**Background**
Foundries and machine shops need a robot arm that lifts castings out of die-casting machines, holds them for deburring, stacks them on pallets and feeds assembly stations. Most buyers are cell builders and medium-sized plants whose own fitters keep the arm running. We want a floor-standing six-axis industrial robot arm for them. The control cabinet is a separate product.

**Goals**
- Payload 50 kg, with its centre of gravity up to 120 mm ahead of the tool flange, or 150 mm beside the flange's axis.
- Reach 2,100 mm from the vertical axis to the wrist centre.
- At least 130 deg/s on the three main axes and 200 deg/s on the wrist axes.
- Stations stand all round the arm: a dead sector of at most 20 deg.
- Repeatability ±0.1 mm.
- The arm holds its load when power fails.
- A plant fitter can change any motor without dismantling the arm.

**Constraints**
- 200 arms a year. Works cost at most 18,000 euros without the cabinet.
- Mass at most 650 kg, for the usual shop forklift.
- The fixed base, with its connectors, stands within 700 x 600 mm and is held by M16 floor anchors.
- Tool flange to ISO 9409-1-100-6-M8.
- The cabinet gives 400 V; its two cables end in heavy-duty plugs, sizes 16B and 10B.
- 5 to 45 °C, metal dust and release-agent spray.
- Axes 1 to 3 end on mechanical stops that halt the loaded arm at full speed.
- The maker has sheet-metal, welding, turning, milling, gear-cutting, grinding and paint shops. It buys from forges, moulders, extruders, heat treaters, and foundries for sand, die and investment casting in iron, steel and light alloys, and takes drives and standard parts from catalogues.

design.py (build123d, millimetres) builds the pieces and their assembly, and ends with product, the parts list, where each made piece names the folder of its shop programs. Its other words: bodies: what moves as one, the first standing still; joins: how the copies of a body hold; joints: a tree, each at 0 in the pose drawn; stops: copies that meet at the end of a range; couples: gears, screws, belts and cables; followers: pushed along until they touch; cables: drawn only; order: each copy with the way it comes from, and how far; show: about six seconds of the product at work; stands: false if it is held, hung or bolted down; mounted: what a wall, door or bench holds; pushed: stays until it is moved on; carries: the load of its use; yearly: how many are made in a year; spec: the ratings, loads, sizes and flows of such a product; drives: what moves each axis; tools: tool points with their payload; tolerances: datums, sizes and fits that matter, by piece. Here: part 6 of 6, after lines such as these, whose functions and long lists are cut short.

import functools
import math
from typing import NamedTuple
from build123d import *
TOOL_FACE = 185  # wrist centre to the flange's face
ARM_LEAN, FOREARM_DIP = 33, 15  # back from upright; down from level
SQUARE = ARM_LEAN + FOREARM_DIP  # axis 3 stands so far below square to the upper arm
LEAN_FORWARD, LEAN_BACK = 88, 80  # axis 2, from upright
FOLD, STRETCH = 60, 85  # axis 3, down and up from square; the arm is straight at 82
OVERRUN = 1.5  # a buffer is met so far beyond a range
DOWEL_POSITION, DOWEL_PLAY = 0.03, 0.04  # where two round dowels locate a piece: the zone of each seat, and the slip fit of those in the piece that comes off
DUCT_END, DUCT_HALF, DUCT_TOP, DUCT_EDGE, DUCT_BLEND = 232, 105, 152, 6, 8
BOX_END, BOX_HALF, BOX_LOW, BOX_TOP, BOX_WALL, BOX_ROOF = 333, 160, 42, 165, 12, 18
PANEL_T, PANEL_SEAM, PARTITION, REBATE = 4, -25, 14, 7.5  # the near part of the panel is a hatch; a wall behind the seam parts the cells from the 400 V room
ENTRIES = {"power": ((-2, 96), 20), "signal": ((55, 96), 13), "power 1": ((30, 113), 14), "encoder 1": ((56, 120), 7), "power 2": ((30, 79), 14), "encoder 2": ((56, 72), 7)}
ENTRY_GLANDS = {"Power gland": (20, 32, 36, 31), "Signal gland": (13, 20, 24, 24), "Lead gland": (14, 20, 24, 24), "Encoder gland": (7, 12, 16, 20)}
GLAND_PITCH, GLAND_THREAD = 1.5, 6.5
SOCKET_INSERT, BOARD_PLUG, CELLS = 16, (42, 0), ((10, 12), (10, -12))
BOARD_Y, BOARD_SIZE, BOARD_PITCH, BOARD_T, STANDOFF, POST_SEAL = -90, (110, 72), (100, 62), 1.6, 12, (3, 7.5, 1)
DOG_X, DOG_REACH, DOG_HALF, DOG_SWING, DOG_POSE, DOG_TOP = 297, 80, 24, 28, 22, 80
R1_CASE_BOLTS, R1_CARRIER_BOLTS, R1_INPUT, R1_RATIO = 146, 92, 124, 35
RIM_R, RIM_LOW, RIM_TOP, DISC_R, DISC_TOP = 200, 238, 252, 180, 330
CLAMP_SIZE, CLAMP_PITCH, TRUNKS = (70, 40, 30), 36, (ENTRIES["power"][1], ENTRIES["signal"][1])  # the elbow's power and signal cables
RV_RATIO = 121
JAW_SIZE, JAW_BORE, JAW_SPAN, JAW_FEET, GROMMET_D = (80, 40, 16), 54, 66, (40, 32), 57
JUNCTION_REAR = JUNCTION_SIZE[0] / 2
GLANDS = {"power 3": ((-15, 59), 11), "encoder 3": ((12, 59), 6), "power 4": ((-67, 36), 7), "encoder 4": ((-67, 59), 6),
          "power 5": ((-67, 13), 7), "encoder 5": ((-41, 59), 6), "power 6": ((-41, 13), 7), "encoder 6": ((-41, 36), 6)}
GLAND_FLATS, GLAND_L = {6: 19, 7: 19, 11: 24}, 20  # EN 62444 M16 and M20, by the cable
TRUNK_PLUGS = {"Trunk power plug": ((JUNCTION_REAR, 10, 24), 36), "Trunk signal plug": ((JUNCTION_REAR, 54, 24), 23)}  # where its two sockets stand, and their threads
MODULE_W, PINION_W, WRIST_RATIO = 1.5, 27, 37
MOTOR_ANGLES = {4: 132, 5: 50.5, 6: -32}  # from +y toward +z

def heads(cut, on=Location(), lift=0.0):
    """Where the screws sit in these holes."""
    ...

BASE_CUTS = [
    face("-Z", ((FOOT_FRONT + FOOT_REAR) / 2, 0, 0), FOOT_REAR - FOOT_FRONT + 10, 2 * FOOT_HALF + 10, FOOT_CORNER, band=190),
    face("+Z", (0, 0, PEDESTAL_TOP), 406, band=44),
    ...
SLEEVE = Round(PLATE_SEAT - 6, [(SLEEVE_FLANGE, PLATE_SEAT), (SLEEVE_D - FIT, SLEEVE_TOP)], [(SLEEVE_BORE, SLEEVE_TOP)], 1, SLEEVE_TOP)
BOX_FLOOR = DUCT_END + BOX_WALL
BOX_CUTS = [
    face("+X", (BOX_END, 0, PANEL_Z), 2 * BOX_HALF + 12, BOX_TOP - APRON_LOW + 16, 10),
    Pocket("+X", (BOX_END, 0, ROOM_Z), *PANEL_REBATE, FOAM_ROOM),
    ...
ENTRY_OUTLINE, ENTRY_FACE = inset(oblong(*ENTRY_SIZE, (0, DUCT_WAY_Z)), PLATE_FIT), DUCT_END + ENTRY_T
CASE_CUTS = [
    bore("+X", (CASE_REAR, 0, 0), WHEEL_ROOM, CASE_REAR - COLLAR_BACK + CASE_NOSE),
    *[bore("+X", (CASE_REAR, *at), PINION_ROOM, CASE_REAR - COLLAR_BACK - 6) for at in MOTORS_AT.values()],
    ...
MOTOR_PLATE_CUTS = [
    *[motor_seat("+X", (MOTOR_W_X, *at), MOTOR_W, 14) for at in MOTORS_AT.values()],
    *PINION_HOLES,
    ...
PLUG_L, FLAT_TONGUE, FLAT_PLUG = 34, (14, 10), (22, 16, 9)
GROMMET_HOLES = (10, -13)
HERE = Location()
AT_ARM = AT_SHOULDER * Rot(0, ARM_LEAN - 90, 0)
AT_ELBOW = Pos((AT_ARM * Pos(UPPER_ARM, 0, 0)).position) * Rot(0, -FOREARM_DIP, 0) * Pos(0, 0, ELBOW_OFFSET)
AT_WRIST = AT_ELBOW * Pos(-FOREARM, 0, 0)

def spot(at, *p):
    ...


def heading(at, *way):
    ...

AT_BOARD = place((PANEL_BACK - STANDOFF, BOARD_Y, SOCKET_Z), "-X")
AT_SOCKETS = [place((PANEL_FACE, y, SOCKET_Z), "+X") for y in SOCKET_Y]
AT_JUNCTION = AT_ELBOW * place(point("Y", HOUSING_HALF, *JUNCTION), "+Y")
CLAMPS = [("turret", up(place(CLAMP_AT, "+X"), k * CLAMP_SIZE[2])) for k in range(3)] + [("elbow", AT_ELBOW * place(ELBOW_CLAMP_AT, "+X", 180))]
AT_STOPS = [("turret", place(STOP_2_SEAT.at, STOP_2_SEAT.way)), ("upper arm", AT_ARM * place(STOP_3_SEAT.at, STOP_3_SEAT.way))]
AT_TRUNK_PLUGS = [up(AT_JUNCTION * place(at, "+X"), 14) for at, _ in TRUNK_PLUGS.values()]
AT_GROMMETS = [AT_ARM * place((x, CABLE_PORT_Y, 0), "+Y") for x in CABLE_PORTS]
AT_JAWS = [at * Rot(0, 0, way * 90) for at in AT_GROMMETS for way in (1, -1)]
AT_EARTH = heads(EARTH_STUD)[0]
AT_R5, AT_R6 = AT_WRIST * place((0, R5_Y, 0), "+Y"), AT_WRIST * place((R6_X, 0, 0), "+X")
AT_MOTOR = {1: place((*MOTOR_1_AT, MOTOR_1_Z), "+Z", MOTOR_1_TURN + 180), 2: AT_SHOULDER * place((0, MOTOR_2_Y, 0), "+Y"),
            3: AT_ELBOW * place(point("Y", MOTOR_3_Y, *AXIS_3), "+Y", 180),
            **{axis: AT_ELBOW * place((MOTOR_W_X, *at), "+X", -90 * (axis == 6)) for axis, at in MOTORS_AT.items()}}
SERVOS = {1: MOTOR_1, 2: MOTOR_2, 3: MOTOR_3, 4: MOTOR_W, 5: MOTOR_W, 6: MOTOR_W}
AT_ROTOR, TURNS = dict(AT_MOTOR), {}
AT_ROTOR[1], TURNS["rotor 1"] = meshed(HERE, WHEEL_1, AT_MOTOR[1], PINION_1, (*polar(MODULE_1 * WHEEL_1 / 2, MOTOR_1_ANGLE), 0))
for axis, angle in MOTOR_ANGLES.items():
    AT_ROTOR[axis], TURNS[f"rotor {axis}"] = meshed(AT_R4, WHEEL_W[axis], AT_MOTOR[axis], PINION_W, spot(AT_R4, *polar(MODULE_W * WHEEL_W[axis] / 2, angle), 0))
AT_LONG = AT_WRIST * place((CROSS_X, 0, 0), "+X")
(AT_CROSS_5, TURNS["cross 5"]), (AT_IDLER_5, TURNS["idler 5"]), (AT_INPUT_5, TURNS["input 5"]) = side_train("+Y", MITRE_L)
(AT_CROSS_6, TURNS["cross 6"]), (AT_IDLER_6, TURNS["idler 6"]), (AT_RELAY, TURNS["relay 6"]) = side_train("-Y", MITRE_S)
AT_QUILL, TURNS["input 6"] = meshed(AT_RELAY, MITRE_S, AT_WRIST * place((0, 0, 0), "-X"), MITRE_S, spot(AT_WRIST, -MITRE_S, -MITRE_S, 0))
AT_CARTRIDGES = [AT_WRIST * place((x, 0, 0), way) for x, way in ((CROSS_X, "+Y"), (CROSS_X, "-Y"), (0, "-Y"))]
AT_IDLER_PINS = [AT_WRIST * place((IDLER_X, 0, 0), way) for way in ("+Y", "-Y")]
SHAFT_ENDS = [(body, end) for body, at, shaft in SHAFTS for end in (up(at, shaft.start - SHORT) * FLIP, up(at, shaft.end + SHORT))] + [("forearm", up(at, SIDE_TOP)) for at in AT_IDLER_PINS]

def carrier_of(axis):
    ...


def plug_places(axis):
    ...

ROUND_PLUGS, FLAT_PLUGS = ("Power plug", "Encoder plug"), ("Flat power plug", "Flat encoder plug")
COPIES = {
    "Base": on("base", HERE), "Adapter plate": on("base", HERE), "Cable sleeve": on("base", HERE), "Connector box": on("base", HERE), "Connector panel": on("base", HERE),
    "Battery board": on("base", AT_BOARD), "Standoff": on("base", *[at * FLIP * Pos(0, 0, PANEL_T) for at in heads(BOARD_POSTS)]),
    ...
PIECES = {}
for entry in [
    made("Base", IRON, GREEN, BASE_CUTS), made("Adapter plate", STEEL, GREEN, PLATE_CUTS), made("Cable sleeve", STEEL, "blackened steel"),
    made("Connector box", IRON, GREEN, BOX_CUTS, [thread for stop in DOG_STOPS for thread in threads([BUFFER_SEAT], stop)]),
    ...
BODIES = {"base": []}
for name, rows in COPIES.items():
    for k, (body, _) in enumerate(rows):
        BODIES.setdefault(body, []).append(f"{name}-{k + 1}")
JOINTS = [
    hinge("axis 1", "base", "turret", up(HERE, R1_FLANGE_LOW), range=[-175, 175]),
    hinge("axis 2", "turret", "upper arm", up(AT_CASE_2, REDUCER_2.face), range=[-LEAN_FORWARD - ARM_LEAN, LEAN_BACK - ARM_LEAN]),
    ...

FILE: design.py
def couple(follows, drive, ratio, own, other, **more):
    return {"follows": follows, "drive": drive, "ratio": ratio, "between": [own, other], **more}


# The wrist is a differential: both long shafts also turn with axis 4, and the relay with axis 5. Each couple names only its own axis
COUPLES = [
    couple("input 1", "axis 1", R1_RATIO, "Reducer 1 input-1", "Reducer 1 carrier-1", unit=True),
    couple("rotor 1", "input 1", TURNS["rotor 1"], "Turret pinion-1", "Centre wheel-1"),
    couple("rotor 2", "axis 2", RV_RATIO, "Reducer 2 input-1", "Reducer 2 carrier-1", unit=True),
    couple("rotor 3", "axis 3", -RV_RATIO, "Reducer 3 input-1", "Reducer 3 carrier-1", unit=True),
    couple("input 4", "axis 4", -WRIST_RATIO, "Reducer 4 input-1", "Reducer 4 carrier-1", unit=True),
    couple("rotor 4", "input 4", TURNS["rotor 4"], "Wrist pinion 4-1", "Roll wheel-1"),
    couple("input 5", "axis 5", -WRIST_RATIO, "Reducer 5 input-1", "Reducer 5 carrier-1", unit=True),
    couple("idler 5", "input 5", 1 / TURNS["input 5"], "Idler gear-1", "Cheek gear-4"),
    couple("cross 5", "idler 5", 1 / TURNS["idler 5"], "Cheek gear-1", "Idler gear-1"),
    couple("tube shaft", "cross 5", 1 / TURNS["cross 5"], "Tube mitre gear-1", "Large mitre gear-1"),
    couple("rotor 5", "tube shaft", TURNS["rotor 5"], "Wrist pinion 5-1", "Tube wheel-1"),
    couple("input 6", "axis 6", WRIST_RATIO, "Reducer 6 input-1", "Reducer 6 carrier-1", unit=True),
    couple("relay 6", "input 6", 1 / TURNS["input 6"], "Small mitre gear-2", "Small mitre gear-3"),
    couple("idler 6", "relay 6", 1 / TURNS["relay 6"], "Idler gear-2", "Cheek gear-3"),
    couple("cross 6", "idler 6", 1 / TURNS["idler 6"], "Cheek gear-2", "Idler gear-2"),
    couple("inner shaft", "cross 6", 1 / TURNS["cross 6"], "Inner mitre gear-1", "Small mitre gear-1"),
    couple("rotor 6", "inner shaft", TURNS["rotor 6"], "Wrist pinion 6-1", "Shaft wheel-1"),
]


def drive(axis, motor, copy, rated, peak, speed, **more):
    return {"joint": f"axis {axis}", "by": [f"{motor} stator-{copy}", f"{motor} rotor-{copy}"], "rated": rated, "peak": peak, "speed": speed, "brake": True, **more}


# Each rating is the least of reducer, motor and driver's current limit. The wrist holds 50 kg up to 140 mm off the flange.
DRIVES = [drive(1, "Turret motor", 1, 1960, 4900, 148), drive(2, "Shoulder motor", 1, 3100, 5900, 148), drive(3, "Elbow motor", 1, 1225, 2700, 148),
          drive(4, "Wrist motor", 1, 200, 500, 222), drive(5, "Wrist motor", 2, 173, 346, 222, **{"with": "axis 4"}),
          drive(6, "Wrist motor", 3, 120, 240, 222, **{"with": "axis 5"})]  # motor 6 turns with axis 4 too


def pressed(name, *hosts):
    return [[f"{name}-{k + 1}", host, "press"] for k, host in enumerate(hosts) if host]


JOINS = [
    *pressed("Small bearing outer ring", *[f"Bearing cartridge-{k}" for k in (1, 1, 2, 2)], *["Pivot cartridge-1"] * 2, "Idler gear-1", "Idler gear-2"),
    *pressed("Tube bearing outer ring", "Forearm-1", "Forearm adapter-1"),
    *pressed("Tube bearing inner ring", "Tube shaft-1", "Tube shaft-1"),  # a push fit on h6 shafting, with retaining compound
    *pressed("Tail bearing outer ring", "Motor plate-1"), *pressed("Hub bearing inner ring", "Centre wheel-1"), *pressed("Wrist bearing outer ring", "Wrist body-1"),
    *pressed("Needle bearing", "Tube shaft-1"), *pressed("Steady bush", "Tube shaft-1"), *pressed("Dog pivot", "Connector box-1"), *pressed("Edge bush", "Cable sleeve-1", "Cable sleeve-1"),
    *pressed("Stop pin", "Turret-1", "Upper arm-1"), *pressed("Stop sleeve", "Stop pin-1", "Stop pin-2"),
    # dowels are m6 in H7, and shut in between two blind holes; they are drawn at their nominal size
    *pressed("Plate dowel", "Gear case-1", "Gear case-1"), *pressed("Dowel", "Forearm-1"), *pressed("Box dowel", "Base-1", "Base-1"),
    *pressed("Diamond pin", "Turret-1", "Elbow housing-1", "Upper arm-1", "Upper arm-1"),  # until the shank is just sunk; the pins only clock the reducers, whose screws carry the torque
    *[join for name in FLAT_PLUGS for join in pressed(name, *[f"Wrist motor stator-{k}" for k in (1, 2, 3)])],  # each plug has a latch of its own
    *[[f"Grommet-{k // 2 + 1}", f"Port jaw-{k + 1}", "clamp"] for k in range(len(AT_JAWS))], *pressed("Sealing cap", "Motor plate-1"), *pressed("Wrist seal", "Wrist body-1"),
    *pressed("Sleeve seal", "Turret-1"), *pressed("Shoulder seal", "Turret-1"), *pressed("Elbow seal", "Elbow housing-1"), *pressed("Tube seal", "Forearm adapter-1"),
]


def dowelled(cut):
    """Both seats of a pair of round dowels are reamed in one set-up, and measured from the joint's face and from each other."""
    (x, y, z), axes = cut.spots[0], [spot(at, 0, 0, -cut.depth / 2) for at in heads(cut)]
    return {"datums": [(x, y, z - cut.d), *axes], "features": [{"at": at, "d": cut.d, "size": "H7", "position": DOWEL_POSITION} for at in axes]}


TOLERANCES = {"Base": dowelled(BOX_DOWELS), "Connector box": dowelled(BOX_DOWEL_SEATS), "Gear case": dowelled(CASE_DOWELS), "Motor plate": dowelled(PLATE_DOWEL_SEATS)}

# ---------------------------------------------------------------- order of assembly
def put(name, *numbers, way=(0, 0, 1), travel=80, along=None):
    """Copies of one piece, coming along a direction of the first one's own (or of along's) frame."""
    numbers = numbers or range(1, len(COPIES[name]) + 1)
    return {"put": [f"{name}-{k}" for k in numbers], "from": heading(along or COPIES[name][numbers[0] - 1][1], *way), "travel": travel}


def unit(name, parts, k=1, way=(0, 0, 1), travel=80):
    return put(f"{name} {parts[0]}", k, way=way, travel=travel) | {"put": [f"{name} {part}-{k}" for part in parts]}


def bearing(name, k=1, **how):
    return unit(name, ("outer ring", "inner ring"), k, **how)


def group(name, steps, at, way, travel):
    return [{"group": name, "steps": steps}, {"put": [f"@{name}"], "from": heading(at, *way), "travel": travel}]


def four(k):
    return range(4 * k - 3, 4 * k + 1)


def cap(k):
    return [put("End cap", k, travel=30), put("End screw", k, travel=30)]


def plugs(names, k, travel=80):
    return [put(name, k, travel=travel) for name in names]


def key(name, k, travel=12):
    return put(name, k, way=(1, 0, 0), travel=travel)


def cartridge(k, shell, shaft, shim, mitre_gear):
    """Bearings, shaft and mitre gear go into the cartridge on the bench."""
    steps = [put(*shell), bearing("Small bearing", 2 * k - 1, way=DOWN), put("Bearing spacer", k), bearing("Small bearing", 2 * k), put(*shaft, travel=120),
             *([put("Mitre spacer", k - 1, way=DOWN)] if k > 1 else []), put("Shim", shim, way=DOWN), laid_in("Small key", 2 * k - 1, -40), put(*mitre_gear, way=DOWN), *cap(2 * k - 1)]
    return [*group(f"cartridge {k}", steps, AT_CARTRIDGES[k - 1], UP, 120), put("Cartridge screw", *four(k)), put("Shim", 4 + k, travel=30), key("Small key", 2 * k), put("Cheek gear", k), *cap(2 * k)]


def wrist_motor(k):
    """Its pinion meets only its own wheel, which is still free to turn."""
    steps = [unit("Wrist motor", MOTOR_PARTS, k), key("Pinion key", k), put(f"Wrist pinion {k + 3}"), put("Pinion cap", k), put("End screw", len(SHAFT_ENDS) + k), *plugs(FLAT_PLUGS, k, 20)]
    return [put("Wrist O-ring", k, travel=220), *group(f"motor {k + 3}", steps, AT_MOTOR[k + 3], UP, 260), put("Wrist motor screw", *four(k), travel=220)]


def stop(k):
    return group(f"stop {k}", [put("Stop pin", k), put("Stop sleeve", k, way=DOWN)], AT_STOPS[k - 1][1], UP, 60)


def twin_clamp(name, k, layer):
    """Its first half and its sleeves are laid on, then the cables, then its second half."""
    return [put(name, 2 * k - 1, travel=20), put("Clamp sleeve", 2 * layer - 1, 2 * layer, travel=35), put(name, 2 * k, way=DOWN, travel=20)]


def cable_port(k):
    steps = [put("Grommet", k), *[put("Port jaw", 2 * k - j, way=(0, 1, 0), travel=40) for j in (1, 0)], *[put("Jaw screw", 2 * k - j, travel=60) for j in (1, 0)]]
    return [*group(f"port {k}", steps, AT_GROMMETS[k - 1], UP, 40), put("Port screw", *four(k), travel=30)]


def laid_in(name, k, along):
    """A key that is brought along its shaft and then set into its seat."""
    at = COPIES[name][k - 1][1]
    return {"put": [f"{name}-{k}"], "path": [heading(at, 5, 0, 0), heading(at, 0, 0, along)]}


def sideways(name, rise):
    """Screws that are laid in beside the forearm's tube and then driven along it."""
    steps = []
    for k, (_, at) in enumerate(COPIES[name]):
        p = (AT_WRIST.inverse() * at).position
        steps.append({"put": [f"{name}-{k + 1}"], "path": [heading(at, 0, 0, rise), heading(AT_WRIST, 0, 1.5 * p.Y, 1.5 * p.Z)]})
    return steps


UP, DOWN = (0, 0, 1), (0, 0, -1)
MOTOR_PARTS, REDUCER_PARTS = ("stator", "rotor", "brake", "encoder"), ("case", "carrier", "input")
# The base stands on an open stand, so that reducer 1 is screwed on, and the harness led in, from below.
ORDER = [
    put("Base"),
    *group("plate", [put("Adapter plate"), put("Pilot O-ring", 1, way=DOWN), put("Cable sleeve", way=DOWN, travel=220), put("Sleeve screw"), put("Edge bush", 1), put("Edge bush", 2),
                     put("Grease plug", 6, travel=20)], HERE, UP, 100),
    put("Plate screw"), put("Plate O-ring", travel=200), put("Box dowel"),
    *group("turret", [put("Turret"), *stop(1), put("Grease plug", 7, travel=20), put("Turret O-ring", way=DOWN),
                      *group("reducer 1", [unit("Reducer 1", REDUCER_PARTS), put("Centre wheel"), put("Centre wheel screw"), bearing("Hub bearing")], HERE, DOWN, 150), put("Turret screw", travel=120)],
           HERE, UP, 250),
    put("Carrier screw", travel=170), put("Sleeve seal", way=DOWN, travel=50), put("Large motor O-ring", 1),
    *group("motor 1", [unit("Turret motor", MOTOR_PARTS), key("Large key", 1), put("Turret pinion"), put("Turret cap"), put("Pinion screw"), *plugs(ROUND_PLUGS, 1)], HERE, UP, 500),
    put("Large motor screw", *four(1), travel=450),
    put("Drum O-ring", way=DOWN), put("Diamond pin", 1), put("Shoulder seal", way=DOWN), put("Grease plug", 1, 2, travel=30), unit("Reducer 2", REDUCER_PARTS[:2], way=DOWN, travel=150), put("Drum screw", travel=120),
    put("Large motor O-ring", 2),
    *group("motor 2", [unit("Shoulder motor", MOTOR_PARTS), key("Large key", 2), put("Reducer 2 input", way=DOWN), put("Shoulder input screw", travel=120), *plugs(ROUND_PLUGS, 2)], AT_MOTOR[2], UP, 350),
    put("Large motor screw", *four(2), travel=320),
    *group("upper arm", [put("Upper arm"), *stop(2), put("Diamond pin", 3, 4, travel=30), put("Port O-ring", 1, 2, 3, 4, travel=20)], AT_ARM, (0, -1, 0), 120),
    put("Shoulder screw", travel=200), put("Shoulder bolt", travel=200), put("Grease plug", 3, 4, travel=150),
    *group("elbow", [
        put("Elbow housing"), put("Grease plug", 8, travel=80), put("Elbow O-ring", way=DOWN), put("Diamond pin", 2), put("Elbow seal", way=DOWN, travel=150), unit("Reducer 3", REDUCER_PARTS[:2], way=DOWN, travel=120), put("Elbow drum screw", travel=100),
        *group("gear case", [put("Gear case"), put("Grease plug", 9, travel=20), put("Plate dowel")], AT_ELBOW, (1, 0, 0), 340), put("Case screw"), put("Elbow motor O-ring", travel=150),
        *group("motor 3", [unit("Elbow motor", MOTOR_PARTS), key("Motor key", 1), put("Reducer 3 input", way=DOWN), put("Elbow input screw", travel=120), *plugs(ROUND_PLUGS, 3)], AT_MOTOR[3], UP, 280),
        put("Elbow motor screw", travel=260), put("Junction box"), put("Junction screw"), put("Collar O-ring", way=DOWN)], HERE, (0, 1, 0), 150),
    put("Elbow screw", travel=150),
    *group("forearm", [
        put("Forearm adapter"), bearing("Tube bearing", 2), put("Grease plug", 5, travel=20), *group("tube", [put("Tube shaft"), put("Steady bush", way=DOWN), put("Needle bearing", way=DOWN)], AT_LONG, DOWN, 200),
        # the seal goes on in plain view, over a thin sleeve that covers the tube's grooves and keyseat
        put("Tube seal", travel=140), put("Pilot O-ring", 2, way=DOWN, travel=140), unit("Reducer 4", REDUCER_PARTS, travel=140), put("Adapter screw"),
        put("Tube circlip", 2), key("Tube key", 2, 70), put("Roll wheel"), put("Roll wheel screw"), put("Tube wheel"), put("Tube circlip", 3), put("Tube circlip", 1, way=DOWN),
        put("Forearm", way=(-1, 0, 0), travel=600), *sideways("Root screw", 26), put("Dowel"),
        bearing("Tube bearing", 1, way=DOWN), put("Forearm circlip", way=DOWN), put("Tube shim", way=DOWN), laid_in("Tube key", 1, -60), put("Tube mitre gear", way=DOWN), put("Tube circlip", 4, way=DOWN),
        *group("inner shaft", [put("Inner shaft"), key("Inner key", 1), put("Inner mitre gear", way=DOWN), put("Inner cap", 1), put("Inner screw", 1)], AT_LONG, DOWN, 800),
        key("Inner key", 2, 70), put("Shaft wheel"), put("Tail shim", travel=20)], AT_ELBOW, (-1, 0, 0), 150),
    put("Collar screw", travel=70),
    # the gear case is closed, and its motors are fitted, once the wheels are in it
    put("Case gasket", way=(1, 0, 0), travel=200), put("Plate shim", travel=200),
    *group("motor plate", [put("Motor plate"), bearing("Tail bearing", way=DOWN), put("Inner cap", 3, 4), put("Inner screw", 3, 4)], AT_ELBOW, (1, 0, 0), 280), put("Motor plate screw", travel=200),
    put("Inner cap", 2, travel=200), put("Inner screw", 2, travel=200), put("Sealing cap", way=DOWN, travel=200), *wrist_motor(1), *wrist_motor(2), *wrist_motor(3),
    put("Pilot O-ring", 3, way=DOWN, travel=120), put("Fork", way=(-1, 0, 0), travel=120), *sideways("Neck screw", 70), put("Grease plug", *range(10, 16), travel=20),
    *group("wrist", [
        put("Wrist body"), put("Grease plug", 16, 17, travel=20), put("Grease plug", 18, travel=20), put("Wrist O-ring", 4, travel=20),
        *group("quill", [put("Quill cartridge"), bearing("Small bearing", 9, way=DOWN), put("Quill shaft", travel=120), put("Mitre spacer", 3, way=DOWN), put("Shim", 3, way=DOWN), key("Small key", 9),
                         put("Small mitre gear", 3, way=DOWN), *cap(9), put("Quill spacer", travel=130), key("Small key", 10)], AT_QUILL, UP, 160),
        put("Quill screw", travel=120), put("Reducer O-ring", 2, way=DOWN), unit("Reducer 6", REDUCER_PARTS, way=DOWN), *cap(10),
        put("Nose ring", way=DOWN), put("Nose screw"), put("Port O-ring", 5, way=DOWN), put("Tool flange", way=DOWN), put("Flange screw"), put("Wrist plug"),
        bearing("Wrist bearing"), put("Wrist seal", way=DOWN)], AT_WRIST, (-1, 0, 0), 180),
    put("Reducer O-ring", 1), put("Pilot O-ring", 4),
    *group("reducer 5", [put("Stub shaft"), key("Small key", 7), unit("Reducer 5", REDUCER_PARTS, way=DOWN), *cap(7)], AT_R5, UP, 80),
    put("Cheek screw"), put("Wrist screw"), key("Small key", 8), put("Cheek gear", 4), *cap(8),
    *cartridge(1, ("Bearing cartridge", 1), ("Pitch shaft", 1), 4, ("Large mitre gear", 1)), *cartridge(2, ("Bearing cartridge", 2), ("Cross shaft", 1), 1, ("Small mitre gear", 1)),
    *cartridge(3, ("Pivot cartridge", 1), ("Cross shaft", 2), 2, ("Small mitre gear", 2)),
    *[step for k in (1, 2) for step in (put("Idler pin", k), put("Idler screw", 2 * k - 1, 2 * k),
                                        *group(f"idler {k}", [put("Idler gear", k), bearing("Small bearing", 6 + k), put("Idler circlip", k, travel=20)], AT_IDLER_PINS[k - 1], UP, 40), *cap(10 + k),
                                        put("Cover gasket", k), put("Wrist cover", k), put("Cover screw", *range(6 * k - 5, 6 * k + 1)))],
    # The harness comes made up and tested, with its gland plate on it. Its plugs go first: through the open duct, the sleeve and the arm's open ports.
    *group("gland plate", [put("Cable entry"), *[put(name, travel=20) for name in ENTRY_GLANDS]], HERE, (1, 0, 0), 110),
    *twin_clamp("Lead clamp", 1, 1), *twin_clamp("Trunk clamp", 1, 2), *twin_clamp("Lead clamp", 2, 3), put("Clamp cover", 1, travel=20), put("Clamp screw", travel=130),
    *cable_port(1), *cable_port(2), *twin_clamp("Trunk clamp", 2, 4), put("Clamp cover", 2, travel=20), put("Elbow clamp screw"), *plugs(TRUNK_PLUGS, 1),
    # only then does the box go on, over the sockets' inserts
    *group("box", [put("Connector box"), put("Entry gasket", way=(-1, 0, 0), travel=20), put("Buffer", 1, travel=40), put("Buffer", 2, travel=40), put("Dog pivot"),
                   *group("dog", [put("Stop dog"), put("Grease nipple", travel=20)], HERE, UP, 70), put("Pivot screw", travel=40)], HERE, (1, 0, 0), 120),
    put("Box screw", travel=120), put("Earth lug", travel=120), put("Earth screw", travel=120),
    put("Panel gasket", way=(1, 0, 0), travel=60),
    *group("panel", [put("Connector panel"), put("Power socket gasket"), put("Signal socket gasket"), put("Power socket"), put("Signal socket"), put("Socket screw")], HERE, (1, 0, 0), 60),
    *group("hatch", [put("Battery hatch"), put("Standoff"), put("Post seal"), put("Post screw"), put("Battery board"), put("Board screw")], HERE, (1, 0, 0), 60), put("Panel screw"),
]


# ---------------------------------------------------------------- cables
HARNESS_BEND = 72


def via(body, at, p, way):
    return [body, spot(at, *p), heading(at, *Vector(way).normalized())]


def cable(d, *through, finish="black rubber"):
    return {"d": d, "finish": finish, "through": list(through)}


def clamped(clamp, k, way):
    """Through the first (k = 0) or second bore of a twin clamp."""
    return [via(*CLAMPS[clamp], ((k - 0.5) * CLAMP_PITCH, way * end * CLAMP_SIZE[1] / 2, CLAMP_SIZE[2] / 2), (0, way, 0)) for end in (-1, 1)]


def from_socket(k, pin, name, slot, clamp):
    """From a pin of a socket through its gland, up axis 1 and through its clamp.

    The sleeve only guides it: it twists over the whole 0.7 m from gland to clamp, by 250 degrees a metre at most.
    """
    start, entry = spot(AT_SOCKETS[k], *pin, -SOCKET_INSERT), ENTRIES[name][0]
    return [via("base", HERE, start, Vector(ENTRY_FACE + 22, *entry) - start), *[via("base", HERE, (x, *entry), (-1, 0, 0)) for x in (DUCT_END + GLAND_THREAD, DUCT_END - 32)],
            via("base", HERE, (HARNESS_BEND, slot[1], SLEEVE.start - 6 - HARNESS_BEND + slot[0]), (-1, 0, 0)), via("base", HERE, (*slot, SLEEVE.start - 6), UP),
            via("turret", HERE, (*slot, DISC_TOP + 30), UP), *clamped(clamp, k, 1)]


# The free loops of the two trunks are clamped at both ends, and turn away from the stops: points with their directions.
# Over axis 2 they are 710 long and over axis 3 490, where the ends of the ranges need 640 and 430.
LOOPS_2 = [[((65, 56, 799), (0.9, 1, 0.85)), ((508, 15, -95), (0.15, -1, 0.05)), ((414, -75, -47), (-1, 0.1, 0.4))],
           [((56, 78, 803), (0.9, 1, 0.5)), ((513, 19, -72), (-0.15, -1, -0.1)), ((398, -73, -14), (-1, -0.3, 0.25))]]
LOOPS_3 = [[((567, -91, -8), (0, 1, 0)), ((83, -1, -188), (-0.15, -0.2, 1))], [((583, -107, 15), (-0.15, 1, -0.1)), ((91, -35, -199), (-0.35, -0.4, 1))]]
TRUNK_ENDS = [[((81, 55, -54), (0.1, 1, 0.25)), ((36, 126, -23), (-1, 0.35, 0.3))], [((94, -8, -76), (0.35, 1, 0.4)), ((83, 67, -75), (-0.7, 1, 0.15))]]
ARM_BEND = 66


def trunk(k):
    """From the turret's clamp in a loop to the upper arm, through it, in a loop under axis 3 to the elbow's clamp, and on to its plug."""
    v, (low, high) = GROMMET_HOLES[k], AT_GROMMETS
    return [via("turret", HERE, *LOOPS_2[k][0]), *[via("upper arm", AT_ARM, *p) for p in LOOPS_2[k][1:]],
            *[via("upper arm", low, (0, v, z), DOWN) for z in (JAW_SIZE[2], -8)], via("upper arm", low, (ARM_BEND, v, -8 - ARM_BEND), (1, 0, 0)),
            via("upper arm", high, (-ARM_BEND, v, -8 - ARM_BEND), (1, 0, 0)), *[via("upper arm", high, (0, v, z), UP) for z in (-8, JAW_SIZE[2])],
            via("upper arm", AT_ARM, *LOOPS_3[k][0]), via("elbow", AT_ELBOW, *LOOPS_3[k][1]), *clamped(3, k, -1),
            *[via("elbow", AT_ELBOW, *p) for p in TRUNK_ENDS[k]], via("elbow", AT_TRUNK_PLUGS[k], (0, 0, PLUG_L), DOWN)]


# The free run of each motor's leads, on the turret or the elbow: points with their directions.
LEAD_RUNS = {
    "power 1": [((75, -79, 725), (1, -0.3, 0.4)), ((134, -62, 732), (0.95, 1, -0.2))],
    "encoder 1": [((136, -12, 720), (0.6, 0.45, 1))],
    "power 2": [((-40, 8, 691), (-0.5, 1, 0.45)), ((-88, 101, 621), (-0.25, 0.4, -1)), ((-106, 143, 502), (-0.35, 0.75, -1)), ((-175, 244, 367), (-0.65, 1, 0.3))],
    "encoder 2": [((-32, 29, 665), (-0.5, 1, 0.5)), ((-56, 75, 647), (-0.35, 1, -0.6)), ((-94, 148, 551), (-0.4, 1, -0.7)), ((-162, 300, 382), (-0.6, 1, 0.45))],
    "power 3": [],
    "encoder 3": [((-13, 187, -12), (1, 0.75, -0.25))],
    "power 4": [((-25, 126, 60), (0.75, -1, -0.1)), ((-25, 58, 99), (-0.1, -1, 0.2))],
    "encoder 4": [((6, 119, 65), (0.5, -1, 0.3)), ((35, 38, 103), (-0.05, -1, 0.1))],
    "power 5": [((-20, 105, 79), (0.75, -0.8, 1))],
    "encoder 5": [((60, 121, 54), (0.55, -0.05, 1))],
    "power 6": [],
    "encoder 6": [],
}


def lead(axis, k, *start):
    """A motor's power (k = 0) or encoder lead, from the base or from its gland to its plug."""
    name, body, plug, side = f"{('power', 'encoder')[k]} {axis}", carrier_of(axis), plug_places(axis)[k], -1 if axis == 6 else 1
    at, d = (ENTRIES | GLANDS)[name]
    start = start or [via(body, AT_JUNCTION, (JUNCTION_REAR + GLAND_L, *at), (1, 0, 0))]
    end = via(body, plug, (0, 0, PLUG_L), DOWN) if SERVOS[axis].plug else via(body, plug, (side * FLAT_PLUG[0] / 2, 0, FLAT_PLUG[2] / 2), (-side, 0, 0))
    return cable(d, *start, *[via(body, HERE if axis < 3 else AT_ELBOW, *p) for p in LEAD_RUNS[name]], end)


# Electrics. The cabinet (3 x 400 V, 10 kVA) holds the six drivers, the 24 V supply and the stop circuit; its two cables end at the sockets.
#   Drivers 1 and 2, 400 V, 14 A and 17 A (limited to 30 A): power socket, a cable 4 x 4 + 2 x 1 mm2 each, M23 plug.
#   Driver 3, 9 A (26 A peak), and drivers 4 to 6, 3 A (9 A peak): power socket, the 20 mm trunk, its plug on the junction box, a lead and plug each.
#   Brakes, 24 V: six fused outputs (1.4, 1.4 and 0.9 A, and 0.4 A for each wrist axis), each on its own pair of the power socket's 12-pole module and of its motor's cable.
#     They shut without power. The cabinet has a hold-to-run release button for each, fed by a standby battery, so that one axis can be freed alone.
#   Encoders, 5 V, 0.15 A each, RS-485 to their drivers: signal socket, a cable each for axes 1 and 2, the 13 mm trunk for axes 3 to 6.
#   Encoder backup, 3.6 V, under 1 mA: two lithium primary cells behind the hatch, each with a fuse and a diode; a lead to the signal socket.
#   The stop buttons and the guard open two contactors ahead of the drivers. Protective earth: from the power socket to the earth screw, and by a core of each motor's cable to its frame.
#   The harness is of screened robot cable for 360 degrees of twist a metre.
CABLES = [
    cable(TRUNKS[0], *from_socket(0, (-4, -4), "power", (0, -17), 1), *trunk(0)),
    cable(TRUNKS[1], *from_socket(1, (-9, -4), "signal", (0, 14), 1), *trunk(1)),
    lead(1, 0, *from_socket(0, (4, 20), "power 1", (19, -7), 2)), lead(1, 1, *from_socket(1, (-9, 13), "encoder 1", (16, 12), 2)),
    lead(2, 0, *from_socket(0, (4, -26), "power 2", (-19, -7), 0)), lead(2, 1, *from_socket(1, (-9, -22), "encoder 2", (-16, 12), 0)),
    *[lead(axis, k) for axis in (3, *MOTOR_ANGLES) for k in (0, 1)],
    cable(4, via("base", AT_BOARD, (*BOARD_PLUG, BOARD_T + 7), UP), via("base", HERE, (BOX_FLOOR + 20, PANEL_SEAM - 18, 118), (-1, 0, 0.2)), via("base", HERE, (BOX_FLOOR + 3.5, PANEL_SEAM, 123), (0, 1, 0.1)),
          via("base", HERE, (BOX_FLOOR + 14, 50, 138), (0.2, 1, 0)), via("base", AT_SOCKETS[1], (8, 24, -SOCKET_INSERT), UP)),
    cable(5, via("base", AT_SOCKETS[0], (12, -38, -SOCKET_INSERT), DOWN), via("base", HERE, (BOX_END - 36, 74, 63), (0, 1, 0)), via("base", HERE, (BOX_END - 42, 112, 70), (-0.3, 1, 0.3)),
          via("base", HERE, (BOX_FLOOR + 24, 136, 86), (-1, 0, 0.4)), via("base", AT_EARTH, (24, 0, 3.25), (-1, 0, 0)), finish="#b8c820 plastic"),
]

product = {
    "name": "Six-axis industrial robot, 50 kg payload, 2100 mm reach",
    "yearly": 200,
    "pieces": PIECES,
    "bodies": BODIES,
    "joins": JOINS,
    "tolerances": TOLERANCES,
    "joints": JOINTS,
    "couples": COUPLES,
    "drives": DRIVES,
    "followers": [{"joint": "stop dog", "between": ["Stop dog-1", "Turret-1"], "pushed": True}],
    "stops": [{"joint": "stop dog", "at": DOG_POSE + way * DOG_SWING, "between": ["Stop dog-1", f"Buffer-{k + 1}"]} for k, way in enumerate((1, -1))]
             + [{"joint": "axis 2", "at": at, "between": ["Upper arm-1", "Stop sleeve-1"]} for at in (-LEAN_FORWARD - OVERRUN - ARM_LEAN, LEAN_BACK + OVERRUN - ARM_LEAN)]
             + [{"joint": "axis 3", "at": at, "between": ["Elbow housing-1", "Stop sleeve-2"]} for at in (SQUARE - FOLD - OVERRUN, SQUARE + STRETCH + OVERRUN)],
    "tools": [{"on": "Tool flange-1", "at": spot(AT_WRIST, -TOOL_FACE, 0, 0), "payload_kg": 50}],
    "carries": [{"on": ["Tool flange-1"], "newtons": 490}],
    "cables": CABLES,
    "order": ORDER,
    "show": [{"move": {"axis 1": -40, "axis 2": -70, "axis 3": 45, "axis 5": -50}, "seconds": 1.4},
             {"move": {"axis 2": -35, "axis 3": 40, "axis 5": -80, "axis 6": 90}, "seconds": 0.8},
             {"move": {"axis 1": 70, "axis 4": 60, "axis 6": -90}, "seconds": 1.4},
             {"move": {"axis 2": -85, "axis 3": 65, "axis 4": 0, "axis 5": -55, "axis 6": -270}, "seconds": 1.2},
             {"move": {f"axis {k}": 0 for k in range(1, 7)}, "seconds": 1.4}],
    "stands": False,
    "mounted": ["Base-1"],
    "spec": {"grams": 528000, "volts": 400, "mates": [["Tool flange-1", "PCD 100"]]},
}
